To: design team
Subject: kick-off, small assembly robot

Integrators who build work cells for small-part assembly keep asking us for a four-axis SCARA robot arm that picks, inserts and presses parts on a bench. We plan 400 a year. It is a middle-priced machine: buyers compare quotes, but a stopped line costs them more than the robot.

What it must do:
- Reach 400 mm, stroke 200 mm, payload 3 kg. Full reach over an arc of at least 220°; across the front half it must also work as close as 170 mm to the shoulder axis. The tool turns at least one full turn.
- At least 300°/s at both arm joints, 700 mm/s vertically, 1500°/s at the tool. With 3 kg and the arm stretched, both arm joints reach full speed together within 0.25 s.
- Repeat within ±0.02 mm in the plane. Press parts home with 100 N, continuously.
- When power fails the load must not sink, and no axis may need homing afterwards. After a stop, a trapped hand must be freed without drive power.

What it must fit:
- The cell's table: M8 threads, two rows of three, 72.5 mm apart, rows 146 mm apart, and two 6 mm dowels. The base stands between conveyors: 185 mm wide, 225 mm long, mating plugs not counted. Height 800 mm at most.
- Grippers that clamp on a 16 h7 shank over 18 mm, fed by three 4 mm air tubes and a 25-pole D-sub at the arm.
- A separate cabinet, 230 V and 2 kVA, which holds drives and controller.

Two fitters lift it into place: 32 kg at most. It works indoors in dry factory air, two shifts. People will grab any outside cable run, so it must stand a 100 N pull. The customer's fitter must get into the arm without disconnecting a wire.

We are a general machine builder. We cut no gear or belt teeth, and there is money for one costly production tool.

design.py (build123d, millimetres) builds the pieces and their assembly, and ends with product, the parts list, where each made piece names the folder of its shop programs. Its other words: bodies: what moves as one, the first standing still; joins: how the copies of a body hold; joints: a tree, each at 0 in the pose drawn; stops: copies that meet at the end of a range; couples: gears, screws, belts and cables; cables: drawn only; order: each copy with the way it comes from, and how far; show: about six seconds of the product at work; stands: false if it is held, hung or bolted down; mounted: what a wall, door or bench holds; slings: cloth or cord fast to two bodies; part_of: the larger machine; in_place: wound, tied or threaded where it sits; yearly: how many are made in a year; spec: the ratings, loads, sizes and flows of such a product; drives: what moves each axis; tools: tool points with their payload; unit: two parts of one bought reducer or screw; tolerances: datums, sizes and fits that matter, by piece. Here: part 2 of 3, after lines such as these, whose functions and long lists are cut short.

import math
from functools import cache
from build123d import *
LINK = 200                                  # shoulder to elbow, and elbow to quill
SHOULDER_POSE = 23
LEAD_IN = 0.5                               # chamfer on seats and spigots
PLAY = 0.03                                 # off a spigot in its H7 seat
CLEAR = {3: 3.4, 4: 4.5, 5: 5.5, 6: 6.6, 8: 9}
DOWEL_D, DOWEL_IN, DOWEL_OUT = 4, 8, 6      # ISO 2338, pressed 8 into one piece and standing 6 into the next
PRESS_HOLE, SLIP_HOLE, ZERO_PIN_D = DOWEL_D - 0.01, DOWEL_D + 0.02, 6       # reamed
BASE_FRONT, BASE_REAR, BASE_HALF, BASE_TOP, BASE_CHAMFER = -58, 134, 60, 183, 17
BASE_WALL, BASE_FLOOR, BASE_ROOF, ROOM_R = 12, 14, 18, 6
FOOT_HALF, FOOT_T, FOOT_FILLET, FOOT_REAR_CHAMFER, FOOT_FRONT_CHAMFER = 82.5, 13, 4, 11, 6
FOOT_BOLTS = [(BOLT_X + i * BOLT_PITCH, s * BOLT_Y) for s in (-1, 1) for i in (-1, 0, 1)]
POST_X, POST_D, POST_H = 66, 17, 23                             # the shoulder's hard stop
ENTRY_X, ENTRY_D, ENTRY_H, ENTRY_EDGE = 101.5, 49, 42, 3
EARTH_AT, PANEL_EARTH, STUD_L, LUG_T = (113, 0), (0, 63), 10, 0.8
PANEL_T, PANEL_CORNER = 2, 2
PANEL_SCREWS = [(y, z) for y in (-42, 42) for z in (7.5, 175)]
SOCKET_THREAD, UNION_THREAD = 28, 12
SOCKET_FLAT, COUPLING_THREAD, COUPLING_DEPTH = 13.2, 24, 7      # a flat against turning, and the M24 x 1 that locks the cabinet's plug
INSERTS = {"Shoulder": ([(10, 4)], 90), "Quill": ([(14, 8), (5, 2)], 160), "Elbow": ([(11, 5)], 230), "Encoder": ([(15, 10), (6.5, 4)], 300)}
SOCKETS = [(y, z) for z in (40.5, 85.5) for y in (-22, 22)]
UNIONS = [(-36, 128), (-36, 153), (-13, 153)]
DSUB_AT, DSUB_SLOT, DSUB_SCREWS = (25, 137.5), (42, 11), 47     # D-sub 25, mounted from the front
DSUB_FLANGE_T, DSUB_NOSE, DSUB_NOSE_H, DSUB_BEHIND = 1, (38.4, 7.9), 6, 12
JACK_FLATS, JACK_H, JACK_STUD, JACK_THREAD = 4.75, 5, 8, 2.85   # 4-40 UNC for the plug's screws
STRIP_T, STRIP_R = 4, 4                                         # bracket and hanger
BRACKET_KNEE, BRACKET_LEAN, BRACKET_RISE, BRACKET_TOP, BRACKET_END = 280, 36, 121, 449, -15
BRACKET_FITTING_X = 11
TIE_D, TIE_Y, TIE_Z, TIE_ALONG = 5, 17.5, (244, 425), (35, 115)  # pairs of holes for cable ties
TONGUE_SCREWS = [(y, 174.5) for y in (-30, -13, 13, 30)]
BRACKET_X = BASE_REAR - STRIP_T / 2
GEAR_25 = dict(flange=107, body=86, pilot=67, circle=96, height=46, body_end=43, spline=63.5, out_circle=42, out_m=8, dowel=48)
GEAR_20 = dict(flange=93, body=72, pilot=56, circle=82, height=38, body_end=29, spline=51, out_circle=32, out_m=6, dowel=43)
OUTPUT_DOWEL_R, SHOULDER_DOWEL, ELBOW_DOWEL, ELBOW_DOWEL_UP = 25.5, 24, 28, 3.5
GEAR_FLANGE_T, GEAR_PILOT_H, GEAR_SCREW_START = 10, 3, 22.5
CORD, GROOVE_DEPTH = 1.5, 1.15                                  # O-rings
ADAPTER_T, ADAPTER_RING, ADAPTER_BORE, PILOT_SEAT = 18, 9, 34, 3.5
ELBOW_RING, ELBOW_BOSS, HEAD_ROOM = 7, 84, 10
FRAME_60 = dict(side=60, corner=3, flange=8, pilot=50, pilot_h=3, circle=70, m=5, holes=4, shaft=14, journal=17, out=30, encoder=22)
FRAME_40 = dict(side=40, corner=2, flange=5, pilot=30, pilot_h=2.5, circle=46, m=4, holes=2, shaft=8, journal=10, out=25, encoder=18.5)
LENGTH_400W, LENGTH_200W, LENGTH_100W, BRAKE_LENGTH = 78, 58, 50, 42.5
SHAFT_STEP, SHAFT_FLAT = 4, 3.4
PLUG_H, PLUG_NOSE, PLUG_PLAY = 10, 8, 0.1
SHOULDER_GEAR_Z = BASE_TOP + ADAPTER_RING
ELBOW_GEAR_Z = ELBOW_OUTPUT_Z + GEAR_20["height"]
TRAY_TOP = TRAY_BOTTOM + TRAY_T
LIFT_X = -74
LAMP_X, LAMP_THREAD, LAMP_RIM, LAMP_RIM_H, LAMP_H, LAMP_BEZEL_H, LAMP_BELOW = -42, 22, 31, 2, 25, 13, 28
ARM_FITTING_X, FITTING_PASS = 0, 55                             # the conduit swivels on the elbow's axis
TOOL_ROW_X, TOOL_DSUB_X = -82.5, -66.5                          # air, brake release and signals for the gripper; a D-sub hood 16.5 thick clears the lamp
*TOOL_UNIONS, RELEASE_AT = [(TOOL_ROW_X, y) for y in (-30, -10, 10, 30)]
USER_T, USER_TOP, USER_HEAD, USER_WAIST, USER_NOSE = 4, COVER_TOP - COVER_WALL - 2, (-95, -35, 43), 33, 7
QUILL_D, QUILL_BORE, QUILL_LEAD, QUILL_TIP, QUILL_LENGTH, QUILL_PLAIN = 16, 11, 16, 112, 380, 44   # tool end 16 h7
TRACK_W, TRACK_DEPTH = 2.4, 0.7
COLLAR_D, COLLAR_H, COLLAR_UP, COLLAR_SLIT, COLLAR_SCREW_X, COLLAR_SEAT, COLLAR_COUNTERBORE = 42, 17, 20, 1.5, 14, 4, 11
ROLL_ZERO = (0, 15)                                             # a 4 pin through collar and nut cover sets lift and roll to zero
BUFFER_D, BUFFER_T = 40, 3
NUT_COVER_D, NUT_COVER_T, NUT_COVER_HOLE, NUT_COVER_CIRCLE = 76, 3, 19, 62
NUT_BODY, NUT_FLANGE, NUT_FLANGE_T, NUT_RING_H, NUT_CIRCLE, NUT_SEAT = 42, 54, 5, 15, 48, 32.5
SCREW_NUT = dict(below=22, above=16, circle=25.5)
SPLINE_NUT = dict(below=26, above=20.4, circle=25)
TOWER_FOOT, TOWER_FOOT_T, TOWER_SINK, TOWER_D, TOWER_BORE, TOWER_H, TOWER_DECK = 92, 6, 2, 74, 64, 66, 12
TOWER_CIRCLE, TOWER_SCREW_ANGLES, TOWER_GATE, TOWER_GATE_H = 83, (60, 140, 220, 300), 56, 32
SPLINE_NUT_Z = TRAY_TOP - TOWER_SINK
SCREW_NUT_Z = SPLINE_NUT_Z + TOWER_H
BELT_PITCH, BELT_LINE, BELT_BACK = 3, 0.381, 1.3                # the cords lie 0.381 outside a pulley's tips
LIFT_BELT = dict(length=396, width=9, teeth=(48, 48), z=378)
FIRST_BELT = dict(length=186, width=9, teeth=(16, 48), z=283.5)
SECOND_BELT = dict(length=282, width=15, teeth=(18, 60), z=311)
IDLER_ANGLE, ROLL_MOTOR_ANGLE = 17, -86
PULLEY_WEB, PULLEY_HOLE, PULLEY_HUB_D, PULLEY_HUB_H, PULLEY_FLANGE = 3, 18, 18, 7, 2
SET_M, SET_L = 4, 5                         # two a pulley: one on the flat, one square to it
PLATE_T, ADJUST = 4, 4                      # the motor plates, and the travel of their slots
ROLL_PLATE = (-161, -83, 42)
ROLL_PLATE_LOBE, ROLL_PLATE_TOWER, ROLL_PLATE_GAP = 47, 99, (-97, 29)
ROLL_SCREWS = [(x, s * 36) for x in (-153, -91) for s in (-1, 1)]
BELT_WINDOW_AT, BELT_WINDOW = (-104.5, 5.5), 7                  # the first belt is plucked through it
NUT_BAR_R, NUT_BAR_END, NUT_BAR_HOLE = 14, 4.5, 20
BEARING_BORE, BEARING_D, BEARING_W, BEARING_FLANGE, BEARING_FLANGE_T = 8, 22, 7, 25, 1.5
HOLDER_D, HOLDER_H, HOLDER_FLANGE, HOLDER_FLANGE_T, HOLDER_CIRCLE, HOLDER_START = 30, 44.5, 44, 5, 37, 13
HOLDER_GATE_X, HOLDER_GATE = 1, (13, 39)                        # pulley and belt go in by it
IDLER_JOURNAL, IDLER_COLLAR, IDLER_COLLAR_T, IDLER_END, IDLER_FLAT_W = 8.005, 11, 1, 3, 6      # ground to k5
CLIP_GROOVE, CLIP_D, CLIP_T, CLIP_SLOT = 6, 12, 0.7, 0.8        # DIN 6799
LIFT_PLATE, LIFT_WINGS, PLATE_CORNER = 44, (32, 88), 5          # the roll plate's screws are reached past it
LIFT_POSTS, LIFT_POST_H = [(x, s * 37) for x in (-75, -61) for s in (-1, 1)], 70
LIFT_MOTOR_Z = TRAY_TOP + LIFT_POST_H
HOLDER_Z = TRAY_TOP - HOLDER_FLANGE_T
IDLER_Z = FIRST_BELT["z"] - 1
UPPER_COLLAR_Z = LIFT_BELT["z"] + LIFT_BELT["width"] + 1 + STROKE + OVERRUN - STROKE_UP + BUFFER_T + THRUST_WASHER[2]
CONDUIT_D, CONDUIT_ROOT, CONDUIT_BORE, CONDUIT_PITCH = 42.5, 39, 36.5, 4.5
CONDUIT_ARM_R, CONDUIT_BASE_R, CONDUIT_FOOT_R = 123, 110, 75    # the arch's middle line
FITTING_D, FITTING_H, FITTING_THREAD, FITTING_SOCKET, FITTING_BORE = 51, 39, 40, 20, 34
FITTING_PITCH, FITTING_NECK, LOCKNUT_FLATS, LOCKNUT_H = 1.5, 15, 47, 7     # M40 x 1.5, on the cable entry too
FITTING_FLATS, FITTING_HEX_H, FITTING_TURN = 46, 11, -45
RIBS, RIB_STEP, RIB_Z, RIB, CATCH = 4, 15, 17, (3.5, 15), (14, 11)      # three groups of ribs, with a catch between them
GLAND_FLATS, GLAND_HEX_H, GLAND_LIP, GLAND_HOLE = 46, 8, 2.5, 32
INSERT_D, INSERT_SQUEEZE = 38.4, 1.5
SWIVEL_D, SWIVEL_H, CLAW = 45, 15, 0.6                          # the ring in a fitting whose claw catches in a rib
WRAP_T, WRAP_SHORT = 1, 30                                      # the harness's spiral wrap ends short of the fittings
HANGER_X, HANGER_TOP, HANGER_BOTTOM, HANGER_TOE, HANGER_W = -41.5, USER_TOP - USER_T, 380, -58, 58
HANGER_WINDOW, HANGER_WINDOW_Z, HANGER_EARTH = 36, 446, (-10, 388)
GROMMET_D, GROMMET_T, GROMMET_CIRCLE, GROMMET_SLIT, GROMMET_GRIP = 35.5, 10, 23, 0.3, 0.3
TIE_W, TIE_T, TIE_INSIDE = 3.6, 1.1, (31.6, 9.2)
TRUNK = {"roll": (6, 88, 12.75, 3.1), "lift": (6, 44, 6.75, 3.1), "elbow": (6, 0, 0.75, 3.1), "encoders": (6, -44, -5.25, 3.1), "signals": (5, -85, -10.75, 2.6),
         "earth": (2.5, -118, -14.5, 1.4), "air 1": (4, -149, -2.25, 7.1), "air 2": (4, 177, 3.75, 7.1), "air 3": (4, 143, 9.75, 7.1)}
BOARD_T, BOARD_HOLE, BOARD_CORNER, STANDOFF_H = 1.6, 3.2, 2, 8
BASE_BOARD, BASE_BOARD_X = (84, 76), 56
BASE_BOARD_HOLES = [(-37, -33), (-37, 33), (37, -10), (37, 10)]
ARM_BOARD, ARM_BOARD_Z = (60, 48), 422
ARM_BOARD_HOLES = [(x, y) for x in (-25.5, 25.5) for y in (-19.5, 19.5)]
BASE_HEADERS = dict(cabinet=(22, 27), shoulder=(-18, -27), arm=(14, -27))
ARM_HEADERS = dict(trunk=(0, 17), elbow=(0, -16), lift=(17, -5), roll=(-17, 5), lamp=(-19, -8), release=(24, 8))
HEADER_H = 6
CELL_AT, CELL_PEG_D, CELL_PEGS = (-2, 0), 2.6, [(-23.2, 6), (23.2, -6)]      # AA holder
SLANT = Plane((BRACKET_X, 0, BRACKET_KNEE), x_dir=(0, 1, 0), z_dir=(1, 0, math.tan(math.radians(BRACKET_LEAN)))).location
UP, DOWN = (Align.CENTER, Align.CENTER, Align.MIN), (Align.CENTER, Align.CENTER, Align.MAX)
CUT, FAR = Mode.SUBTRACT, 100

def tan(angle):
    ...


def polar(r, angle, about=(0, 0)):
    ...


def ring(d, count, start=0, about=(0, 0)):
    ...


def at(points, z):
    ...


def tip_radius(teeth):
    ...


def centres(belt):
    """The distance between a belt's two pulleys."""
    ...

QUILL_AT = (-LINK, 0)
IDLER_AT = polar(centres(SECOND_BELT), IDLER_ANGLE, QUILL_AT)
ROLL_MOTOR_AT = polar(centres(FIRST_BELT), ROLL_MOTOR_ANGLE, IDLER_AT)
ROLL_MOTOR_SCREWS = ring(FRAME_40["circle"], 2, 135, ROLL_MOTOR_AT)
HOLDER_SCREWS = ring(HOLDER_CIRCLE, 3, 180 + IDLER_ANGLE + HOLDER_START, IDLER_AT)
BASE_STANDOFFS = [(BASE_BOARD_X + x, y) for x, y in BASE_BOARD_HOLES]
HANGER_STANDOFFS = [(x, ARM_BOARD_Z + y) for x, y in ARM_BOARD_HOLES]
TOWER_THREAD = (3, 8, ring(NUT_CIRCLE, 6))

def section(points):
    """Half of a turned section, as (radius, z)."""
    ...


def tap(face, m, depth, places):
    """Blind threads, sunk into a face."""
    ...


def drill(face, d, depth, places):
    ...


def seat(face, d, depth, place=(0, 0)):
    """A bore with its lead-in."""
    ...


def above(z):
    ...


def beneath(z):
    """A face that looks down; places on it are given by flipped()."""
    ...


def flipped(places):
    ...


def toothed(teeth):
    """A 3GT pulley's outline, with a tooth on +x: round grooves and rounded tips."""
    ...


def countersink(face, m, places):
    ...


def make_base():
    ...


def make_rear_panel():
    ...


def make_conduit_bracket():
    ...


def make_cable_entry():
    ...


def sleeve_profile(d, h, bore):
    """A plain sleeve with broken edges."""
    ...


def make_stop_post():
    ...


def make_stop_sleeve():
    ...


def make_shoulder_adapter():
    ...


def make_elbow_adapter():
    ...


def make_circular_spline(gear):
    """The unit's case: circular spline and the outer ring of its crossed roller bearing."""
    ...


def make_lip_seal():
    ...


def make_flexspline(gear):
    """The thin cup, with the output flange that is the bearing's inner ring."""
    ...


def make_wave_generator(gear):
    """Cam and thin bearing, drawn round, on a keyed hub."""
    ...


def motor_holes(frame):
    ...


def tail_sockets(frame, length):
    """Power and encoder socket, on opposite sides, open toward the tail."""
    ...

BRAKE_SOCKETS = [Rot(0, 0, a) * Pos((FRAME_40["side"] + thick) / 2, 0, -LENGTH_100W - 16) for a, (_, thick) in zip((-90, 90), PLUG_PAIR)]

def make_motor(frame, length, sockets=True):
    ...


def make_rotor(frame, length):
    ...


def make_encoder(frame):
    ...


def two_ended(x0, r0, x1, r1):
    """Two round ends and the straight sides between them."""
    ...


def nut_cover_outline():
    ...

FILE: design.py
def make_nut_cover():
    with BuildPart() as disc:
        extrude(nut_cover_outline(), NUT_COVER_T)
        drill(above(NUT_COVER_T), CLEAR[3], NUT_COVER_T, ring(NUT_COVER_CIRCLE, 3))
        countersink(above(NUT_COVER_T), 3, ring(NUT_COVER_CIRCLE, 3))
        drill(above(NUT_COVER_T), SLIP_HOLE, NUT_COVER_T, flipped([ROLL_ZERO]))
    return disc.part


# ================================================================ quill, lift and roll
def tower_profile():
    foot, body, bore, nut, deck, c = (TOWER_FOOT - PLAY) / 2, TOWER_D / 2, TOWER_BORE / 2, NUT_BODY / 2, TOWER_H - TOWER_DECK, LEAD_IN
    return [(nut + c, TOWER_H), (body - c, TOWER_H), (body, TOWER_H - c), (body, TOWER_FOOT_T), (foot - c, TOWER_FOOT_T), (foot, TOWER_FOOT_T - c), (foot, c),
            (foot - c, 0), (bore + c, 0), (bore, c), (bore, deck), (nut, deck), (nut, TOWER_H - c)]


TOWER_HOLES, TOWER_DOWEL_HOLE = [polar(TOWER_CIRCLE / 2, a) for a in TOWER_SCREW_ANGLES], (-TOWER_CIRCLE / 2, 0)


def make_nut_tower():
    """A bell that holds the screw nut in line over the spline nut; the roll belt leaves by its gate"""
    with BuildPart() as tower:
        revolve(section(tower_profile()), Axis.Z)
        Box(TOWER_FOOT, TOWER_GATE, TOWER_GATE_H, align=(Align.MIN, Align.CENTER, Align.MIN), mode=CUT)
        drill(above(TOWER_FOOT_T), CLEAR[4], TOWER_FOOT_T, TOWER_HOLES)
        drill(above(TOWER_FOOT_T), SLIP_HOLE, TOWER_FOOT_T, [TOWER_DOWEL_HOLE])
        tap(above(TOWER_H), *TOWER_THREAD)
    return tower.part


def make_quill():
    """Hollow ball screw spline shaft: one helical track and three straight ones."""
    r, bore = QUILL_D / 2 - 0.005, QUILL_BORE / 2
    turns = (QUILL_LENGTH - QUILL_PLAIN) // QUILL_LEAD - 1
    with BuildPart() as track:
        with BuildSketch(Plane.XZ):
            Polygon((r - TRACK_DEPTH, -TRACK_W / 6), (r + 0.3, -TRACK_W * 0.6), (r + 0.3, TRACK_W * 0.6), (r - TRACK_DEPTH, TRACK_W / 6), align=None)
        sweep(path=Edge.make_helix(QUILL_LEAD, QUILL_LEAD, r), is_frenet=True)
    with BuildPart() as quill:
        revolve(section(sleeve_profile(2 * r, QUILL_LENGTH, 2 * bore)), Axis.Z)
        with Locations(*[(0, 0, QUILL_PLAIN + k * QUILL_LEAD) for k in range(turns)]):
            add(track.part, mode=CUT)
        with Locations(*ring(QUILL_D, 3, 60)):
            Cylinder(TRACK_W / 2 - 0.2, QUILL_LENGTH, align=UP, mode=CUT)
    return quill.part


def make_nut_ring():
    """The outer ring of a nut's own angular contact bearing."""
    body, bore = (NUT_BODY - PLAY) / 2, NUT_SEAT / 2 + 0.03
    with BuildPart() as outer:
        revolve(section([(bore, NUT_FLANGE_T), (NUT_FLANGE / 2, NUT_FLANGE_T), (NUT_FLANGE / 2, 0), (body, 0), (body, LEAD_IN - NUT_RING_H), (body - LEAD_IN, -NUT_RING_H),
                         (bore, -NUT_RING_H), (bore, -12.03), (bore + 2, -12.03), (bore + 2, 2.03), (bore, 2.03)]), Axis.Z)
        drill(above(NUT_FLANGE_T), CLEAR[3], NUT_FLANGE_T, ring(NUT_CIRCLE, 6))
    return outer.part


def make_nut(nut):
    r, bore = (NUT_SEAT - PLAY) / 2, QUILL_D / 2 + 0.03
    with BuildPart() as inner:
        revolve(section([(bore, nut["above"]), (r - 0.3, nut["above"]), (r, nut["above"] - 0.3), (r, 2), (r + 2, 2), (r + 2, -12), (r, -12), (r, -nut["below"]),
                         (bore, -nut["below"])]), Axis.Z)
        drill(above(nut["above"]), 3, 7, ring(nut["circle"], 4))
        if nut is SPLINE_NUT:                                   # the rows of balls that run in the straight tracks
            with Locations(*at(ring(QUILL_D, 3, 60), 3 - nut["below"])):
                Cylinder(TRACK_W / 2 - 0.23, nut["below"] + nut["above"] - 6, align=UP)
    return inner.part


COLLAR_PROFILE = sleeve_profile(COLLAR_D, COLLAR_H, QUILL_D)


def make_stop_collar():
    front = Plane.XZ.offset(COLLAR_D / 2)
    screw = [(COLLAR_SCREW_X, COLLAR_H / 2)]
    with BuildPart() as collar:
        revolve(section(COLLAR_PROFILE), Axis.Z)
        Box(COLLAR_D, COLLAR_SLIT, COLLAR_H, align=(Align.MIN, Align.CENTER, Align.MIN), mode=CUT)
        with BuildSketch(front):                                # the head's seat, open to the rim
            with Locations((COLLAR_SCREW_X + COLLAR_D / 4, COLLAR_H / 2)):
                SlotCenterToCenter(COLLAR_D / 2, COLLAR_COUNTERBORE)
        extrude(amount=COLLAR_SEAT - COLLAR_D / 2, mode=CUT)
        drill(front, CLEAR[6], COLLAR_D / 2, screw)
        drill(front, 6, COLLAR_D, screw)                        # M6
        drill(above(COLLAR_H), SLIP_HOLE, COLLAR_H, [ROLL_ZERO])
    return collar.part


def buffer_outline():
    with BuildSketch() as outline:
        Circle(BUFFER_D / 2)
        Circle(QUILL_D / 2 + 0.25, mode=CUT)
    return outline.sketch


def make_buffer():
    with BuildPart() as buffer:
        extrude(buffer_outline(), BUFFER_T)
    return buffer.part


def nut_pulley_profile(belt, nut, nut_z):
    """z = 0 is the face that lies on the nut; the H7 seat is under it, the screws' heads lie in the recess over it."""
    r, spigot, hole = tip_radius(belt["teeth"][1]), NUT_SEAT / 2, PULLEY_HOLE / 2
    low = belt["z"] - 1 - nut_z - nut["above"]
    high = low + belt["width"] + 2
    return [(spigot, high), (r, high), (r, low), (spigot + LEAD_IN, low), (spigot, low + LEAD_IN), (spigot, 0), (hole, 0), (hole, PULLEY_WEB), (spigot, PULLEY_WEB)]


def nut_pulley(belt, nut, nut_z):
    profile = nut_pulley_profile(belt, nut, nut_z)
    low, high = profile[2][1], profile[0][1]
    with BuildPart() as pulley:
        with BuildSketch(above(low)):
            add(toothed(belt["teeth"][1]))
        extrude(amount=high - low)
        seat(beneath(low), NUT_SEAT, -low)
        drill(above(high), NUT_SEAT, high - PULLEY_WEB, [(0, 0)])
        drill(above(PULLEY_WEB), PULLEY_HOLE, PULLEY_WEB, [(0, 0)])
        drill(above(PULLEY_WEB), CLEAR[3], PULLEY_WEB, ring(nut["circle"], 4))
    return pulley.part


def make_screw_pulley():
    return nut_pulley(LIFT_BELT, SCREW_NUT, SCREW_NUT_Z)


def make_spline_pulley():
    return nut_pulley(SECOND_BELT, SPLINE_NUT, SPLINE_NUT_Z)


def set_screw_z(belt):
    return belt["width"] + 1.5 + PULLEY_HUB_H / 2


def set_screw_holes(z):
    for side in (Plane.YZ, Plane.XZ):
        drill(side.offset(FAR), SET_M, FAR, [(0, z)])


def make_flanged_pulley(belt):
    """A stock pulley with two flanges, a hub and two set screws; z = 0 is the belt's lower edge."""
    teeth, top = belt["teeth"][0], belt["width"] + 0.5
    with BuildPart() as pulley:
        with BuildSketch(above(-0.5)):
            add(toothed(teeth))
        extrude(amount=belt["width"] + 1)
        with Locations((0, 0, -1.5), (0, 0, top)):
            Cylinder(tip_radius(teeth) + PULLEY_FLANGE, 1, align=UP)
        with Locations((0, 0, top + 1)):
            Cylinder(PULLEY_HUB_D / 2, PULLEY_HUB_H, align=UP)
        Hole(FRAME_40["shaft"] / 2 + 0.01)
        set_screw_holes(set_screw_z(belt))
    return pulley.part


IDLER_WHEEL_H = FIRST_BELT["width"] + 2


def make_idler_wheel():
    """A stock pulley without hub or flanges, its set screws sunk between the teeth."""
    teeth = FIRST_BELT["teeth"][1]
    with BuildPart() as wheel:
        with BuildSketch():
            add(toothed(teeth), rotation=180 / teeth)
            Circle(BEARING_BORE / 2 + 0.01, mode=CUT)
        extrude(amount=IDLER_WHEEL_H)
        set_screw_holes(IDLER_WHEEL_H / 2)
    return wheel.part


def make_belt(belt):
    """From the small pulley's axis along +x. Its teeth are not drawn"""
    small, large = (tip_radius(z) + 0.01 for z in belt["teeth"])
    with BuildPart() as band:
        extrude(two_ended(0, small + BELT_BACK, centres(belt), large + BELT_BACK), belt["width"])
        extrude(two_ended(0, small, centres(belt), large), belt["width"], mode=CUT)
    return band.part


IDLER_CLIP_Z = HOLDER_Z + HOLDER_H + BEARING_FLANGE_T + 0.05 - IDLER_Z
IDLER_LENGTH = IDLER_CLIP_Z + CLIP_SLOT + IDLER_END
IDLER_FLATS = [IDLER_WHEEL_H / 2, SECOND_BELT["z"] + set_screw_z(SECOND_BELT) - IDLER_Z]


def idler_profile(journal=IDLER_JOURNAL):
    r, collar, top, c = journal / 2, IDLER_COLLAR / 2, IDLER_WHEEL_H + IDLER_COLLAR_T, LEAD_IN
    return [(0, IDLER_LENGTH), (r - c, IDLER_LENGTH), (r, IDLER_LENGTH - c), (r, top), (collar, top), (collar, IDLER_WHEEL_H), (r, IDLER_WHEEL_H), (r, c), (r - c, 0), (0, 0)]


def make_idler_shaft():
    """The roll drive's intermediate shaft, held between its collar and a clip"""
    with BuildPart() as idler:
        revolve(section(idler_profile()), Axis.Z)
        with BuildSketch(Plane.XZ):
            with Locations((CLIP_GROOVE / 2, IDLER_CLIP_Z)):
                Rectangle(BEARING_BORE, CLIP_SLOT, align=(Align.MIN, Align.MIN))
        revolve(axis=Axis.Z, mode=CUT)
        with Locations(*[(SHAFT_FLAT, 0, z) for z in IDLER_FLATS]):
            Box(BEARING_BORE, BEARING_BORE, IDLER_FLAT_W, align=(Align.MIN, Align.CENTER, Align.CENTER), mode=CUT)
    return idler.part


def holder_profile():
    bore, body, flange, c = BEARING_D / 2, HOLDER_D / 2, HOLDER_FLANGE / 2, 0.3
    return [(bore + c, HOLDER_H), (body - c, HOLDER_H), (body, HOLDER_H - c), (body, HOLDER_FLANGE_T), (flange - c, HOLDER_FLANGE_T), (flange, HOLDER_FLANGE_T - c),
            (flange, c), (flange - c, 0), (bore + c, 0), (bore, c), (bore, HOLDER_H - c)]


def make_bearing_holder():
    """A bearing at each end of one H7 bore, and the second belt's small pulley between them; the gate faces the quill"""
    low, high = HOLDER_GATE
    with BuildPart() as holder:
        revolve(section(holder_profile()), Axis.Z)
        with Locations((HOLDER_GATE_X, 0, low)):
            Box(HOLDER_D, HOLDER_D, high - low, align=(Align.MIN, Align.CENTER, Align.MIN), mode=CUT)
        drill(above(HOLDER_FLANGE_T), 3, HOLDER_FLANGE_T, ring(HOLDER_CIRCLE, 3, HOLDER_START))    # M3
    return holder.part


def make_bearing_ring(outer):
    """A ring of a flanged ball bearing; z = 0 is the flange's bearing face."""
    low, high, split = -BEARING_FLANGE_T, BEARING_W - BEARING_FLANGE_T, 6.25 + 0.03 * outer
    race = [(split, low), (split, 0.5 - 0.03 * outer), (split + 2, 0.5 - 0.03 * outer), (split + 2, 3.5 + 0.03 * outer), (split, 3.5 + 0.03 * outer), (split, high)]
    rest = [(BEARING_D / 2, high), (BEARING_D / 2, 0), (BEARING_FLANGE / 2, 0), (BEARING_FLANGE / 2, low)] if outer else [(BEARING_BORE / 2, high), (BEARING_BORE / 2, low)]
    with BuildPart() as part:
        revolve(section(race + rest), Axis.Z)
    return part.part


def roll_plate_outline():
    """Slots along x tension the second belt, slots along y the first."""
    front, rear, half = ROLL_PLATE
    with BuildSketch() as outline:
        with Locations(((front + rear) / 2, 0)):
            RectangleRounded(rear - front, 2 * half, PLATE_CORNER)
        with Locations(IDLER_AT):
            Circle(ROLL_PLATE_LOBE / 2)
            Circle(HOLDER_D / 2 + 0.15, mode=CUT)
        with Locations(QUILL_AT):
            Circle(ROLL_PLATE_TOWER / 2, mode=CUT)
        with Locations((ROLL_PLATE_GAP[0], 0)):
            RectangleRounded(half, 2 * ROLL_PLATE_GAP[1], PANEL_CORNER + 1, align=(Align.MIN, Align.CENTER), mode=CUT)
        with Locations(BELT_WINDOW_AT):
            Circle(BELT_WINDOW / 2, mode=CUT)
        with Locations(*ROLL_SCREWS):
            SlotCenterToCenter(ADJUST, CLEAR[4], mode=CUT)
        with Locations(ROLL_MOTOR_AT):
            SlotCenterToCenter(ADJUST / 2, FRAME_40["pilot"] + 0.3, rotation=90, mode=CUT)
        with Locations(*ROLL_MOTOR_SCREWS):
            SlotCenterToCenter(ADJUST / 2, CLEAR[4], rotation=90, mode=CUT)
    return outline.sketch


def make_roll_plate():
    with BuildPart() as plate:
        extrude(roll_plate_outline(), PLATE_T)
        drill(above(PLATE_T), CLEAR[3], PLATE_T, HOLDER_SCREWS)
    return plate.part


NUT_BAR_HOLES = ring(FRAME_40["circle"], 2)


def nut_bar_outline():
    with BuildSketch() as outline:
        with PolarLocations(0, 2):
            add(two_ended(0, NUT_BAR_R, FRAME_40["circle"] / 2, NUT_BAR_END))
        Circle(NUT_BAR_HOLE / 2, mode=CUT)
    return outline.sketch


def make_nut_bar():
    """Both of the roll motor's screws go into it, so that the first belt is set from above with one key"""
    with BuildPart() as bar:
        extrude(nut_bar_outline(), PLATE_T)
        drill(above(PLATE_T), 4, PLATE_T, NUT_BAR_HOLES)        # M4
    return bar.part


def lift_plate_outline():
    with BuildSketch() as outline:
        RectangleRounded(LIFT_PLATE, LIFT_PLATE, PANEL_CORNER)
        with Locations((LIFT_PLATE / 2, 0)):
            RectangleRounded(*LIFT_WINGS, PLATE_CORNER, align=(Align.MAX, Align.CENTER))
        Circle(FRAME_40["pilot"] / 2 + 0.15, mode=CUT)
        with Locations(*[(x - LIFT_X, y) for x, y in LIFT_POSTS]):
            SlotCenterToCenter(ADJUST, CLEAR[5], mode=CUT)
    return outline.sketch


def make_lift_plate():
    with BuildPart() as plate:
        extrude(lift_plate_outline(), PLATE_T)
        drill(above(PLATE_T), 4, PLATE_T, motor_holes(FRAME_40))    # M4
    return plate.part


# ================================================================ conduit, connectors and boards
INNER = Rot(0, 0, SHOULDER_POSE)
OUTER = INNER * Pos(-LINK, 0, 0)
QUILL = OUTER * Pos(-LINK, 0, 0)
ARM_FITTING = (OUTER * Pos(ARM_FITTING_X, 0, 0)).position
CONDUIT_SPAN = Vector(BRACKET_FITTING_X, 0, 0) - ARM_FITTING
CONDUIT = Location(ARM_FITTING, math.degrees(math.atan2(CONDUIT_SPAN.Y, CONDUIT_SPAN.X)))


@cache
def conduit_line():
    """From the mouth of the arm's fitting to the mouth of the bracket's."""
    start, end = (0, USER_TOP + FITTING_H), (CONDUIT_SPAN.length, BRACKET_TOP + FITTING_H)
    apart = CONDUIT_BASE_R + CONDUIT_FOOT_R
    back = math.degrees(math.acos((end[0] + CONDUIT_FOOT_R - CONDUIT_ARM_R) / apart))       # how far it leans back over the bracket
    middle = (CONDUIT_ARM_R, end[1] + polar(apart, back)[1])
    top = middle[1] + CONDUIT_BASE_R
    with BuildLine(Plane.XZ) as line:
        Line(start, (0, top - CONDUIT_ARM_R))
        TangentArc((0, top - CONDUIT_ARM_R), (CONDUIT_ARM_R, top), tangent=(0, 1))
        TangentArc((CONDUIT_ARM_R, top), polar(CONDUIT_BASE_R, -back, middle), tangent=(1, 0))
        TangentArc(polar(CONDUIT_BASE_R, -back, middle), end, tangent=polar(1, -90 - back))
    return line.wire()


def make_conduit():
    line = conduit_line()
    ribs = round(line.length / CONDUIT_PITCH)
    stations = [Plane(line @ (k / ribs / 2), x_dir=(0, 1, 0), z_dir=line % (k / ribs / 2)) for k in range(2 * ribs + 1)]
    held = [k * CONDUIT_PITCH / 2 for k in range(1, 9)] + [FITTING_SOCKET]
    stations = [*(stations[0].offset(-depth) for depth in held[::-1]), *stations, *(stations[-1].offset(depth) for depth in held)]
    skin = [CONDUIT_D] + [CONDUIT_ROOT if k % 2 else CONDUIT_D for k in range(len(stations) - 2)] + [CONDUIT_D]
    with BuildPart() as conduit:
        add(Solid.make_loft([p * Wire.make_circle(d / 2) for d, p in zip(skin, stations)], True))
        bore = [stations[0].offset(-1), *stations[1:-1:2], stations[-1].offset(1)]
        add(Solid.make_loft([p * Wire.make_circle(CONDUIT_BORE / 2) for p in bore], True), mode=CUT)
    return conduit.part


def make_spiral_wrap():
    """Binds the harness and keeps it from chafing on the ribs. Its turns are not drawn"""
    short = WRAP_SHORT / conduit_line().length
    line = conduit_line().trim(short, 1 - short)
    with BuildPart() as wrap:
        with BuildSketch(Plane(line @ 0, x_dir=(0, 1, 0), z_dir=line % 0)):
            Circle(CONDUIT_BORE / 2 - 0.06)
            Circle(CONDUIT_BORE / 2 - WRAP_T, mode=CUT)
        sweep(path=line)
    return wrap.part


def make_swivel_ring():
    r, trough = CONDUIT_D / 2, FITTING_SOCKET - 2.5 * CONDUIT_PITCH
    with BuildPart() as swivel:
        revolve(section([(r, 0), (SWIVEL_D / 2, 0), (SWIVEL_D / 2, SWIVEL_H), (r, SWIVEL_H), (r, trough + 2.2), (r - CLAW, trough + 1.4), (r - CLAW, trough - 1.4),
                         (r, trough - 2.2)]), Axis.Z)
    return swivel.part


def grommet_outline(size):
    """Each lead is pressed in by its slit; the rubber is then squeezed onto them."""
    with BuildSketch() as outline:
        Circle(size / 2)
        for d, angle, *_ in TRUNK.values():
            with PolarLocations(GROMMET_CIRCLE / 2, 1, angle):
                Circle((d - GROMMET_GRIP) / 2, mode=CUT)
                Rectangle(size, GROMMET_SLIT, align=(Align.MIN, Align.CENTER), mode=CUT)
    return outline.sketch


def make_grommet():
    with BuildPart() as grommet:
        extrude(grommet_outline(GROMMET_D), GROMMET_T)
    return grommet.part


def make_gland_insert():
    """Shut in between the arm's fitting and the gland nut, it takes the harness's pull and twist"""
    with BuildPart() as insert:
        extrude(grommet_outline(INSERT_D), GROMMET_T)
    return insert.part


GLAND_THREADED, GLAND_H = FITTING_NECK - USER_T + 2, FITTING_NECK - USER_T + GROMMET_T - INSERT_SQUEEZE + GLAND_LIP


def make_gland_nut():
    """z = 0 bears on the user plate"""
    r, bore, room, hole, lip = GLAND_FLATS / 2 - 0.5, FITTING_THREAD / 2, INSERT_D / 2, GLAND_HOLE / 2, GLAND_H - GLAND_LIP
    with BuildPart() as nut:
        add(make_hex_nut(FITTING_THREAD, GLAND_FLATS, GLAND_HEX_H))
        revolve(section([(bore, 0), (r, 0), (r, GLAND_H - 3), (r - 3, GLAND_H), (hole + 1, GLAND_H), (hole, GLAND_H - 1), (hole, lip), (room, lip),
                         (room, GLAND_THREADED), (bore, GLAND_THREADED)]), Axis.Z)
    return nut.part


def make_cable_tie():
    """Through a pair of the bracket's holes and round the harness; z = 0 is the middle of the strip."""
    (wide, deep), face = TIE_INSIDE, STRIP_T / 2
    with BuildPart() as tie:
        with BuildSketch(Plane.XZ) as loop:
            for grow, mode in ((TIE_T, Mode.ADD), (0, CUT)):
                x, low, corner = wide / 2 + grow, -face - deep - grow, 4.5 + 0.6 * grow
                Polygon((-x, face + grow), (-x, low + corner), (corner - x, low), (x - corner, low), (x, low + corner), (x, face + grow), align=None, mode=mode)
        extrude(loop.sketch, TIE_W / 2, both=True)
        with Locations((wide / 2 + TIE_T, 0, -face - 0.5)):     # its head
            Box(3.5, TIE_W + 2, 4, align=(Align.MIN, Align.CENTER, Align.MAX))
    return tie.part

def make_conduit_fitting():
    r, neck, mouth, race = FITTING_D / 2, FITTING_THREAD / 2, CONDUIT_D / 2 + 0.2, SWIVEL_D / 2 + 0.05
    floor, lip = FITTING_H - FITTING_SOCKET - 0.05, FITTING_H - FITTING_SOCKET + SWIVEL_H + 0.05
    with BuildPart() as fitting:
        revolve(section([(FITTING_BORE / 2, -FITTING_NECK), (neck - 1, -FITTING_NECK), (neck, 1 - FITTING_NECK), (neck, 0), (r - 0.5, 0), (r - 0.5, FITTING_HEX_H),
                         (r - 1, FITTING_HEX_H + 1), (r - 1, FITTING_H - 6),
                         (r, FITTING_H - 5), (r, FITTING_H - 1.5), (r - 1.5, FITTING_H), (mouth + 1, FITTING_H), (mouth, FITTING_H - 2),
                         (mouth, lip), (race, lip), (race, floor), (FITTING_BORE / 2, floor)]), Axis.Z)
        with PolarLocations(FITTING_FLATS / 2, 6, 30):          # spanner flats
            Box(r, FITTING_D, FITTING_HEX_H, align=(Align.MIN, Align.CENTER, Align.MIN), mode=CUT)
        for group in range(0, 360, 120):
            with Locations((0, 0, RIB_Z)), PolarLocations(r - 1, RIBS, group - RIB_STEP * (RIBS - 1) / 2, RIB_STEP * RIBS):
                Box(2, *RIB, align=UP)
        with Locations((0, 0, RIB_Z + 2)), PolarLocations(r - 1.8, 3, 60):      # the catches, each in its window
            Box(r, *CATCH, align=(Align.MIN, Align.CENTER, Align.MIN), mode=CUT)
            Box(1.3, CATCH[0] - 5, CATCH[1] - 3, align=(Align.MIN, Align.CENTER, Align.MIN))
    return fitting.part


def make_hex_nut(thread, flats, height):
    with BuildPart() as nut:
        with BuildSketch():
            RegularPolygon(flats / 2, 6, major_radius=False, rotation=30)
            Circle(thread / 2, mode=CUT)
        extrude(amount=height)
    return nut.part


def make_panel_socket(name):
    """Sunk, so that it stands hardly proud of the panel. Those for the motors have pins, so that the cabinet's live plugs have none"""
    circles, key = INSERTS[name]
    r, ring_r, guide, floor = SOCKET_THREAD / 2, COUPLING_THREAD / 2, 10.5, -12
    contacts = [place for d, count in circles for place in ring(d, count, key + 180 / count)]
    with BuildPart() as socket:
        revolve(section([(0, floor), (guide, floor), (guide, -COUPLING_DEPTH), (ring_r, -COUPLING_DEPTH), (ring_r, 0.8), (r + 1, 0.8), (r + 1.2, 0), (r, 0), (r, -10),
                         (r - 2, -10), (r - 2, -16), (0, -16)]), Axis.Z)
        with Locations((0, SOCKET_FLAT, 0)):
            Box(r, r, 10, align=(Align.CENTER, Align.MIN, Align.MAX), mode=CUT)
        with Locations((0, 0, floor)):
            with PolarLocations(guide, 1, key):
                Box(3, 2.5, -COUPLING_DEPTH - floor, align=UP)
            if name == "Encoder":
                Cylinder(guide - 2, 7, align=UP)
            else:
                with Locations(*contacts):
                    Cylinder(0.8, 7, align=UP)
        if name == "Encoder":
            drill(above(floor + 7), 1.2, 6, contacts)
    return socket.part


def make_air_union():
    r = UNION_THREAD / 2
    with BuildPart() as union:
        revolve(section([(2.1, 1), (r + 1, 1), (r + 1.3, 0), (r, 0), (r, -11), (r - 1.5, -11), (r - 1.5, -16), (2.1, -16)]), Axis.Z)
    return union.part


def make_release_button():
    """It lies under the level of the cover's roof, out of the way of a chance touch"""
    r = UNION_THREAD / 2
    with BuildPart() as button:
        revolve(section([(0, 2.5), (r - 2, 2.5), (r - 1.5, 1.5), (r + 0.5, 1.5), (r + 1.3, 0), (r, 0), (r, -11), (r - 1.5, -11), (r - 1.5, -16), (0, -16)]), Axis.Z)
    return button.part


def make_dsub():
    """D-sub 25 socket; its flange lies on the panel, at z = 0."""
    face = DSUB_FLANGE_T + DSUB_NOSE_H
    with BuildPart() as dsub:
        with BuildSketch():
            RectangleRounded(12.5, DSUB_SCREWS + 6, 1)
            with GridLocations(0, DSUB_SCREWS, 1, 2):
                Circle(1.55, mode=CUT)
        extrude(amount=DSUB_FLANGE_T)
        with BuildSketch() as nose:
            Trapezoid(*DSUB_NOSE, 80, rotation=90)
            fillet(nose.vertices(), 2.4)
        extrude(amount=face)
        for less, depth in ((0.7, PANEL_T), (3, DSUB_BEHIND)):  # rear shell and insulator
            with BuildSketch():
                RectangleRounded(DSUB_SLOT[1] - less, DSUB_SLOT[0] - less, 2)
            extrude(amount=-depth)
        drill(above(face), 1.2, 4, [(1.4 * (-1) ** k, 1.38 * (k - 12)) for k in range(25)])
    return dsub.part


def make_lamp():
    r = LAMP_THREAD / 2
    with BuildPart() as lamp:
        with Locations((0, 0, -LAMP_BELOW)):
            Cylinder(r, LAMP_BELOW + LAMP_H, align=UP)
        fillet(lamp.edges().sort_by(Axis.Z)[-1], 9)
        Cylinder(LAMP_RIM / 2, LAMP_RIM_H, align=UP)
    return lamp.part


def make_lamp_bezel():
    with BuildPart() as bezel:
        revolve(section([(LAMP_THREAD / 2, LAMP_RIM_H), (LAMP_RIM / 2, LAMP_RIM_H), (LAMP_RIM / 2, LAMP_BEZEL_H - 1), (LAMP_RIM / 2 - 1, LAMP_BEZEL_H),
                         (LAMP_THREAD / 2, LAMP_BEZEL_H)]), Axis.Z)
    return bezel.part


def make_earth_lug():
    with BuildPart() as lug:
        with BuildSketch():
            Circle(4)
            Rectangle(12, 4, align=(Align.MIN, Align.CENTER))
            Circle(2.15, mode=CUT)
        extrude(amount=LUG_T)
        with Locations((10, 0, 0)):
            Box(6, 4, 4, align=UP)
    return lug.part


def make_weld_stud():
    with BuildPart() as stud:
        Cylinder(4, LUG_T, align=UP)
        Cylinder(2, STUD_L, align=UP)
    return stud.part


def board(size, holes):
    with BuildPart() as bare:
        with BuildSketch():
            RectangleRounded(*size, BOARD_CORNER)
            with Locations(*holes):
                Circle(BOARD_HOLE / 2, mode=CUT)
        extrude(amount=BOARD_T)
    return bare.part


def make_battery_board():
    with BuildPart() as bare:
        add(board(BASE_BOARD, BASE_BOARD_HOLES))
        drill(above(BOARD_T), CELL_PEG_D, BOARD_T, [(CELL_AT[0] + x, CELL_AT[1] + y) for x, y in CELL_PEGS])
    return bare.part


def make_arm_board():
    return board(ARM_BOARD, ARM_BOARD_HOLES)


# ================================================================ standard parts
CAP_HEAD = {3: (5.5, 2.5), 4: (7, 3), 5: (8.5, 4), 6: (10, 5), 8: (13, 6)}      # ISO 4762: head, key


def hex_socket(z, key, depth):
    with BuildSketch(above(z)) as socket:
        RegularPolygon(key / 2, 6, major_radius=False)
    extrude(socket.sketch, -depth, mode=CUT)


def shank(m, length):
    return [(0, -length), (0.4 * m, -length), (m / 2, 0.1 * m - length)]


@cache
def make_cap_screw(m, length):
    head, key = CAP_HEAD[m]
    with BuildPart() as screw:
        revolve(section([*shank(m, length), (m / 2, 0), (head / 2, 0), (head / 2, 0.9 * m), (head / 2 - 0.1 * m, m), (0, m)]), Axis.Z)
        hex_socket(m, key, 0.55 * m)
    return screw.part


@cache
def make_button_screw(m, length):
    with BuildPart() as screw:
        revolve(section([*shank(m, length), (m / 2, 0), (0.95 * m, 0), (0.95 * m, 0.08 * m), (0.8 * m, 0.3 * m), (0.42 * m, 0.55 * m), (0, 0.55 * m)]), Axis.Z)
        hex_socket(0.55 * m, CAP_HEAD[m][1] - 0.5, 0.33 * m)
    return screw.part


@cache
def make_countersunk_screw(m, length):
    with BuildPart() as screw:
        revolve(section([*shank(m, length), (m / 2, -0.62 * m), (1.12 * m, 0), (0, 0)]), Axis.Z)
        hex_socket(0, CAP_HEAD[m][1] - 0.5, 0.4 * m)
    return screw.part


@cache
def make_set_screw(m, length):
    with BuildPart() as screw:
        revolve(section([*shank(m, length), (m / 2, 0), (0, 0)]), Axis.Z)
        hex_socket(0, m / 2, m / 2)
    return screw.part


@cache
def make_washer(bore, d, t):
    with BuildPart() as washer:
        Cylinder(d / 2, t, align=UP)
        Hole(bore / 2)
    return washer.part


def make_lock_nut():
    """ISO 10511 M4."""
    with BuildPart() as nut:
        add(make_hex_nut(4, 7, 3.2))
        revolve(section([(2, 3.2), (3.3, 3.2), (2.8, 5), (2, 5)]), Axis.Z)
    return nut.part


def make_dowel(length):
    r, c = DOWEL_D / 2, 0.4
    with BuildPart() as dowel:
        revolve(section([(0, 0), (r - c, 0), (r, c), (r, length - c), (r - c, length), (0, length)]), Axis.Z)
    return dowel.part


def make_clip():
    with BuildPart() as clip:
        with BuildSketch():
            Circle(CLIP_D / 2)
            Circle(CLIP_GROOVE / 2, mode=CUT)
            Rectangle(CLIP_D, 0.87 * CLIP_GROOVE, align=(Align.MIN, Align.CENTER), mode=CUT)
        extrude(amount=CLIP_T)
    return clip.part


def make_o_ring(bore):
    with BuildPart() as seal:
        Torus((bore + CORD) / 2, CORD / 2)
    return seal.part


def make_standoff(m, flats, height, stud, top_m, depth):
    """Hexagon pillar, stud below and thread above."""
    with BuildPart() as standoff:
        with BuildSketch():
            RegularPolygon(flats / 2, 6, major_radius=False)
        extrude(amount=height)
        Cylinder(m / 2, stud, align=DOWN)
        drill(above(height), top_m, depth, [(0, 0)])
    return standoff.part


# ================================================================ places
def on(frame, places, z=0):
    return [frame * Pos(x, y, z) for x, y in places]


def towards(a, b):
    return math.degrees(math.atan2(b[1] - a[1], b[0] - a[0]))


ORIGIN, OVER = Pos(0, 0, 0), Rot(180, 0, 0)
SHOULDER_GEAR = Pos(0, 0, SHOULDER_GEAR_Z)
SHOULDER_MOTOR = SHOULDER_GEAR * Pos(0, 0, -ADAPTER_T)
ELBOW_GEAR = OUTER * Pos(0, 0, ELBOW_GEAR_Z) * OVER
ELBOW_MOTOR = ELBOW_GEAR * Pos(0, 0, -ADAPTER_T)
LIFT_MOTOR = OUTER * Pos(LIFT_X, 0, LIFT_MOTOR_Z)
ROLL_MOTOR = OUTER * Pos(*ROLL_MOTOR_AT, TRAY_TOP + PLATE_T) * OVER
HOLDER = OUTER * Pos(*IDLER_AT) * Rot(0, 0, 180 + IDLER_ANGLE)
IDLER = HOLDER * Rot(0, 0, 45)                                  # both set screws face the gate
TOWER = QUILL * Pos(0, 0, SPLINE_NUT_Z) * Rot(0, 0, IDLER_ANGLE)
SPLINE, SCREW = QUILL * Pos(0, 0, SPLINE_NUT_Z), TOWER * Pos(0, 0, TOWER_H)
PULLEYS = [(OUTER * Pos(LIFT_X, 0, LIFT_BELT["z"]), LIFT_BELT), (OUTER * Pos(*ROLL_MOTOR_AT, FIRST_BELT["z"]), FIRST_BELT),
           (IDLER * Pos(0, 0, SECOND_BELT["z"]), SECOND_BELT)]
SET_LEVELS = [place * Pos(0, 0, set_screw_z(belt)) for place, belt in PULLEYS] + [IDLER * Pos(0, 0, IDLER_Z + IDLER_WHEEL_H / 2)]
SET_SCREWS = [level * Rot(0, 0, turn) * Pos(tip + SET_L, 0, 0) * Rot(0, 90, 0) for level in SET_LEVELS for turn, tip in ((0, SHAFT_FLAT), (-90, FRAME_40["shaft"] / 2))]
BEARINGS = [IDLER * Pos(0, 0, HOLDER_Z), IDLER * Pos(0, 0, HOLDER_Z + HOLDER_H) * OVER]
COLLARS = [QUILL * Pos(0, 0, z) for z in (QUILL_TIP + COLLAR_UP, UPPER_COLLAR_Z)]
PANEL = Plane.YZ.offset(BASE_REAR).location
USER = OUTER * Pos(0, 0, USER_TOP)
FITTINGS = [Pos(BRACKET_FITTING_X, 0, BRACKET_TOP), USER * Pos(ARM_FITTING_X, 0, 0)]
LOCKNUT_SEATS = [FITTINGS[0] * Pos(0, 0, -STRIP_T), Pos(ENTRY_X, 0, BASE_TOP - BASE_ROOF)]
GROMMETS = [FITTINGS[0] * Pos(0, 0, 1 - FITTING_NECK), Pos(ENTRY_X, 0, BASE_TOP + ENTRY_H - GROMMET_T - 1)]
FRONT_POST_H, REAR_POST_H = USER_TOP - USER_T - TRAY_TOP, USER_TOP - USER_T - ELBOW_GEAR_Z - ADAPTER_T
EARTH_STUD = PANEL * Pos(*PANEL_EARTH) * OVER
HANGER_WEB = OUTER * Plane.YZ.offset(HANGER_X + STRIP_T / 2).location
BATTERY_BOARD = Pos(BASE_BOARD_X, 0, BASE_FLOOR + STANDOFF_H)
ENCODER_BOARD = HANGER_WEB * Pos(0, ARM_BOARD_Z, STANDOFF_H)
LUGS = [Pos(*EARTH_AT, BASE_FLOOR) * Rot(0, 0, 90), HANGER_WEB * Pos(*HANGER_EARTH),
        Pos(*EARTH_AT, BASE_FLOOR + LUG_T) * Rot(0, 0, -90), EARTH_STUD * Pos(0, 0, LUG_T) * Rot(0, 0, 90)]
DSUBS = [PANEL * Pos(*DSUB_AT, PANEL_T), USER * Pos(TOOL_DSUB_X, 0, 0)]
JACKS = [(0, s * DSUB_SCREWS / 2) for s in (-1, 1)]
PLUGS = dict(shoulder=[SHOULDER_MOTOR * s for s in tail_sockets(FRAME_60, LENGTH_400W)], elbow=[ELBOW_MOTOR * s for s in tail_sockets(FRAME_60, LENGTH_200W)],
             lift=[LIFT_MOTOR * s for s in BRAKE_SOCKETS], roll=[ROLL_MOTOR * s for s in tail_sockets(FRAME_40, LENGTH_100W)])     # power, encoder
DRIVES = [(SHOULDER_GEAR, SHOULDER_MOTOR), (ELBOW_GEAR, ELBOW_MOTOR)]
SPRING_WASHER, WASHER_M4, WASHER_M5, WASHER_M8 = (8.1, 14.8, 2), (4.3, 9, 0.8), (5.3, 10, 1), (8.4, 16, 1.6)
FOOT_GRIP = FOOT_T + WASHER_M8[2] + SPRING_WASHER[2]


# ================================================================ harness
def spot(frame, x, y, z):
    return (frame * Pos(x, y, z)).position


def laid(body, d, corners):
    """A cable's points and directions along straight runs, joined by bends of 3.3 diameters."""
    ways = [(b - a).normalized() for a, b in zip(corners, corners[1:])]
    points = [(corners[0], ways[0])]
    for corner, before, after in zip(corners[1:], ways, ways[1:]):
        back = 3.3 * d * tan(before.get_angle(after) / 2)
        points += [(corner - before * back, before), (corner + after * back, after)]
    points.append((corners[-1], ways[-1]))
    kept = [p for p, q in zip(points, points[1:]) if (q[0] - p[0]).dot(p[1]) > 1] + points[-1:]
    return [[body, [round(v, 2) for v in p], [round(v, 3) for v in way]] for p, way in kept]


def in_base(*corners):
    return [Vector(c) for c in corners]


def in_arm(*corners):
    return [c if isinstance(c, Vector) else spot(OUTER, *c) for c in corners]


def lead(frame, x, y, z, straight):
    """The last straight run into a plug or header that faces along the frame's z."""
    return [spot(frame, x, y, z + straight), spot(frame, x, y, z)]


def trunk(name, first, last):
    """Up through the entry, along the bracket's inner face in its lane, and through the conduit with half a turn of lay."""
    d, angle, lane, lift = TRUNK[name]
    (x, y), off = polar(GROMMET_CIRCLE / 2, angle), STRIP_T / 2 + lift
    up = in_base((ENTRY_X + x, y, BASE_TOP + ENTRY_H + 8), (BRACKET_X - off, lane, BRACKET_KNEE - 18), (BRACKET_X - off, lane, BRACKET_KNEE - off * tan(BRACKET_LEAN / 2)),
                 spot(SLANT, lane, TIE_ALONG[1] + 13, -off), (BRACKET_FITTING_X + x, y, BRACKET_TOP - 32), (BRACKET_FITTING_X + x, y, BRACKET_TOP + FITTING_H - 5))
    line = conduit_line()

    def place(t):
        way, (side, across) = -(line % (1 - t)), polar(GROMMET_CIRCLE / 2, angle + 180 * t)
        return spot(CONDUIT, *(line @ (1 - t) + Vector(way.Z, 0, -way.X) * side + Vector(0, across, 0)))

    arch = [["inner link", [round(v, 2) for v in place(k / 13)], [round(v, 3) for v in (place(k / 13) - place(k / 13 - 0.001)).normalized()]] for k in range(2, 14)]
    return (laid("base", d, first(ENTRY_X + x, y) + up) + arch
            + laid("outer arm", d, in_arm((ARM_FITTING_X + x, -y, USER_TOP), *last(ARM_FITTING_X + x, -y))))


def from_socket(k, shift, front, bow):
    """A service loop from a round socket."""
    y, z = SOCKETS[k]
    return lambda x, y1: in_base((BASE_REAR - 14, y + shift, z), (front, y + shift, z), bow, (x, y1, 142))


def from_panel(y0, z0, depth, front):
    """A service loop from a connector high on the panel."""
    return lambda x, y: in_base((BASE_REAR - depth, y0, z0), (front, y0, z0), (front, y, 108), (x, y, 108))


def to_user_plate(x1, y1, depth, level):
    return lambda x, y: [(x, y, level), (HANGER_X - 4, y, level), (x1, y1, level), (x1, y1, USER_TOP - depth)]


# The rear panel's leads are long enough to draw it 70 out.
HEADER_TOP = BOARD_T + HEADER_H
HARNESS = [
    (6, "orange rubber", laid("base", 6, in_base((BASE_REAR - 14, *SOCKETS[0]), (108, *SOCKETS[0]), (75, -8, 50), (-41, -8, 50), (-41, 34, 50))
                              + lead(PLUGS["shoulder"][0], 0, 0, PLUG_H, 38))),
    (5, "green rubber", laid("base", 5, lead(BATTERY_BOARD, *BASE_HEADERS["shoulder"], HEADER_TOP, 18)[::-1] + lead(PLUGS["shoulder"][1], 0, 0, PLUG_H, 18))),
    (6, "green rubber", laid("base", 6, in_base((BASE_REAR - 14, *SOCKETS[3]), (110, *SOCKETS[3]), (85, 38, 100), (37, 38, 100), (37, 27, 58))
                             + lead(BATTERY_BOARD, *BASE_HEADERS["cabinet"], HEADER_TOP, 28))),
    (2.5, "yellow rubber", laid("base", 2.5, in_base((BASE_REAR - 14, -14, SOCKETS[0][1]), (104, -14, 40), (104, 40, 34), (EARTH_AT[0], 40, BASE_FLOOR + 2), spot(LUGS[0], 13, 0, 2)))),
    (2.5, "yellow rubber", laid("base", 2.5, in_base(spot(LUGS[3], 13, 0, 2), spot(LUGS[3], 39, 0, 2), (104, -6, 24), (104, -42, 34), spot(LUGS[2], 42, 0, 2), spot(LUGS[2], 13, 0, 2)))),
    (6, "black rubber", trunk("elbow", from_socket(2, -4, 72, (94, 6, 110)), lambda x, y: [(x, y, 470), (14, -34, 425), *lead(PLUGS["elbow"][0], 0, 0, PLUG_H, 22)])),
    (6, "black rubber", trunk("lift", from_socket(1, -4, 98, (76, 26, 116)), lambda x, y: [(x, y, 470), (0, -22, 425), (-35, -24, 376), (-35, -24, 342), *lead(PLUGS["lift"][0], 0, 0, PLUG_H, 25)])),
    (6, "black rubber", trunk("roll", from_socket(1, 4, 98, (56, 26, 120)), lambda x, y: [(x, y, 457), (-70, -12, 457), *lead(PLUGS["roll"][0], 0, 0, PLUG_H, 50)])),
    (6, "black rubber", trunk("encoders", lambda x, y: lead(BATTERY_BOARD, *BASE_HEADERS["arm"], HEADER_TOP, 35)[::-1] + in_base((x, y, 100)),
                              lambda x, y: [(x, y, 470), *lead(ENCODER_BOARD, *ARM_HEADERS["trunk"], HEADER_TOP, 30)])),
    (5, "black rubber", trunk("signals", from_panel(*DSUB_AT, DSUB_BEHIND - PANEL_T, 64), to_user_plate(TOOL_DSUB_X - 1, 15, DSUB_BEHIND, 460))),
    *[(4, "black rubber", trunk(name, from_panel(*union, 14, front), to_user_plate(*outlet, 16, 467)))
      for name, union, front, outlet in zip(("air 1", "air 2", "air 3"), UNIONS, (58, 52, 46), TOOL_UNIONS[::-1])],
    (2.5, "yellow rubber", trunk("earth", from_socket(2, 5, 108, (58, -36, 118)), lambda x, y: [(x, y, 474), (-4, 32, 446), (-14, 33, 385), spot(LUGS[1], 26, 0, 2), spot(LUGS[1], 13, 0, 2)])),
    (4, "green rubber", laid("outer arm", 4, lead(ENCODER_BOARD, *ARM_HEADERS["elbow"], HEADER_TOP, 22)[::-1] + lead(PLUGS["elbow"][1], 0, 0, PLUG_H, 32))),
    (4, "green rubber", laid("outer arm", 4, in_arm(*lead(ENCODER_BOARD, *ARM_HEADERS["lift"], HEADER_TOP, 26)[::-1], (3, 29, 393), (-35, 24, 393), (-35, 24, 342),
                                                     *lead(PLUGS["lift"][1], 0, 0, PLUG_H, 25)))),
    (4, "green rubber", laid("outer arm", 4, in_arm(*lead(ENCODER_BOARD, *ARM_HEADERS["roll"], HEADER_TOP, 16)[::-1], (-8, -4, 456), (-65, -4, 456),
                                                     *lead(PLUGS["roll"][1], 0, 0, PLUG_H, 50)))),
    (3, "black rubber", laid("outer arm", 3, in_arm(*lead(ENCODER_BOARD, *ARM_HEADERS["lamp"], HEADER_TOP, 12)[::-1], (-12, -19, 462), (LAMP_X, 2.7, 462), (LAMP_X, 2.7, USER_TOP - LAMP_BELOW)))),
    (3, "black rubber", laid("outer arm", 3, in_arm(*lead(ENCODER_BOARD, *ARM_HEADERS["release"], HEADER_TOP, 12)[::-1], (-12, 12, 452), (-56, 12, 452), (*RELEASE_AT, 452),
                                                     (*RELEASE_AT, USER_TOP - 16)))),
]


if __name__ == "__main__":
    dsub, union, fitting, jack = make_dsub(), make_air_union(), make_conduit_fitting(), make_standoff(3, JACK_FLATS, JACK_H, JACK_STUD, JACK_THREAD, JACK_H - 1)
    union_nut, standoff, sleeve = make_hex_nut(UNION_THREAD, 16, 4), make_standoff(3, 5.5, STANDOFF_H, 6, 3, 6), make_stop_sleeve()
    sockets, dowel = on(PANEL, SOCKETS, PANEL_T), make_dowel(DOWEL_IN + DOWEL_OUT)
    assembly = Compound(children=[
        make_base(),  # Base-1
        *[p * make_washer(*WASHER_M8) for p in on(ORIGIN, FOOT_BOLTS, FOOT_T)],  # Foot washer
        *[p * make_washer(*SPRING_WASHER) for p in on(ORIGIN, FOOT_BOLTS, FOOT_T + WASHER_M8[2])],  # Spring washer
        *[p * make_cap_screw(8, FOOT_GRIP) for p in on(ORIGIN, FOOT_BOLTS, FOOT_GRIP)],  # Foot bolt
        Pos(POST_X, 0, BASE_TOP) * make_stop_post(),  # Stop post-1
        Pos(GEAR_25["dowel"], 0, BASE_TOP - DOWEL_IN) * make_dowel(SHOULDER_DOWEL),  # Shoulder dowel-1
        Pos(ENTRY_X, 0, BASE_TOP) * make_cable_entry(),  # Cable entry-1
        ORIGIN * make_conduit_bracket(),  # Conduit bracket-1
        *[p * make_countersunk_screw(3, 10) for p in on(PANEL, TONGUE_SCREWS)],  # Bracket screw
        PANEL * make_rear_panel(),  # Rear panel-1
        *[p * make_button_screw(4, 10) for p in on(PANEL, PANEL_SCREWS, PANEL_T)],  # Panel screw
        sockets[0] * make_panel_socket("Shoulder"),  # Shoulder socket-1
        sockets[1] * make_panel_socket("Quill"),  # Quill drive socket-1
        sockets[2] * make_panel_socket("Elbow"),  # Elbow socket-1
        sockets[3] * make_panel_socket("Encoder"),  # Encoder socket-1
        *[p * make_hex_nut(SOCKET_THREAD, 33, 4) for p in on(PANEL, SOCKETS, -4)],  # Socket locknut
        *[p * union for p in on(PANEL, UNIONS, PANEL_T) + on(USER, TOOL_UNIONS)],  # Air union
        *[p * union_nut for p in on(PANEL, UNIONS, -4) + on(USER, [*TOOL_UNIONS, RELEASE_AT], -USER_T - 4)],  # Union locknut
        *[p * dsub for p in DSUBS],  # Signal connector
        *[p * jack for place in DSUBS for p in on(place, JACKS, DSUB_FLANGE_T)],  # Jack post
        *[p * make_hex_nut(3, 5.5, 2.4) for place, t in zip(DSUBS, (PANEL_T, USER_T)) for p in on(place, JACKS, -t - 2.4)],  # Jack post nut
        *[p * standoff for p in on(ORIGIN, BASE_STANDOFFS, BASE_FLOOR) + on(HANGER_WEB, HANGER_STANDOFFS)],  # Standoff
        BATTERY_BOARD * make_battery_board(),  # Battery board-1
        ENCODER_BOARD * make_arm_board(),  # Arm board-1
        *[p * make_button_screw(3, 6) for p in on(BATTERY_BOARD, BASE_BOARD_HOLES, BOARD_T) + on(ENCODER_BOARD, ARM_BOARD_HOLES, BOARD_T)],  # Board screw
        *[p * make_earth_lug() for p in LUGS],  # Earth lug
        *[p * Pos(0, 0, LUG_T) * make_button_screw(4, 8) for p in (LUGS[2], LUGS[1])],  # Earth screw
        EARTH_STUD * make_weld_stud(),  # Earth stud-1
        EARTH_STUD * Pos(0, 0, 2 * LUG_T) * make_lock_nut(),  # Earth nut-1

        SHOULDER_GEAR * make_shoulder_adapter(),  # Shoulder adapter-1
        SHOULDER_MOTOR * make_motor(FRAME_60, LENGTH_400W),  # Shoulder motor-1
        SHOULDER_MOTOR * make_rotor(FRAME_60, LENGTH_400W),  # Shoulder rotor-1
        SHOULDER_MOTOR * Pos(0, 0, -LENGTH_400W) * make_encoder(FRAME_60),  # Shoulder encoder-1
        SHOULDER_GEAR * make_circular_spline(GEAR_25),  # Shoulder circular spline-1
        SHOULDER_GEAR * INNER * make_flexspline(GEAR_25),  # Shoulder flexspline-1
        SHOULDER_GEAR * make_wave_generator(GEAR_25),  # Shoulder wave generator-1
        SHOULDER_GEAR * Pos(0, 0, -GROOVE_DEPTH / 2) * make_o_ring(GEAR_25["pilot"]),  # Shoulder O-ring-1
        *[p * make_cap_screw(5, 30) for p in on(SHOULDER_GEAR, ring(GEAR_25["circle"], 8, GEAR_SCREW_START), GEAR_FLANGE_T)],  # Shoulder gear screw
        ELBOW_GEAR * make_elbow_adapter(),  # Elbow adapter-1
        ELBOW_MOTOR * make_motor(FRAME_60, LENGTH_200W),  # Elbow motor-1
        ELBOW_MOTOR * make_rotor(FRAME_60, LENGTH_200W),  # Elbow rotor-1
        ELBOW_MOTOR * Pos(0, 0, -LENGTH_200W) * make_encoder(FRAME_60),  # Elbow encoder-1
        ELBOW_GEAR * make_circular_spline(GEAR_20),  # Elbow circular spline-1
        ELBOW_GEAR * Pos(0, 0, GEAR_20["body_end"]) * make_lip_seal(),  # Elbow seal-1
        ELBOW_GEAR * make_flexspline(GEAR_20),  # Elbow flexspline-1
        ELBOW_GEAR * make_wave_generator(GEAR_20),  # Elbow wave generator-1
        ELBOW_GEAR * Pos(0, 0, -GROOVE_DEPTH / 2) * make_o_ring(GEAR_20["pilot"]),  # Elbow O-ring-1
        *[p * make_cap_screw(5, 25) for p in on(OUTER, ring(GEAR_20["circle"], 8, GEAR_SCREW_START), ELBOW_GEAR_Z + ELBOW_RING)],  # Elbow gear screw
        *[p * OVER * make_cap_screw(5, 16) for _, motor in DRIVES for p in on(motor, motor_holes(FRAME_60), -FRAME_60["flange"])],  # Motor screw
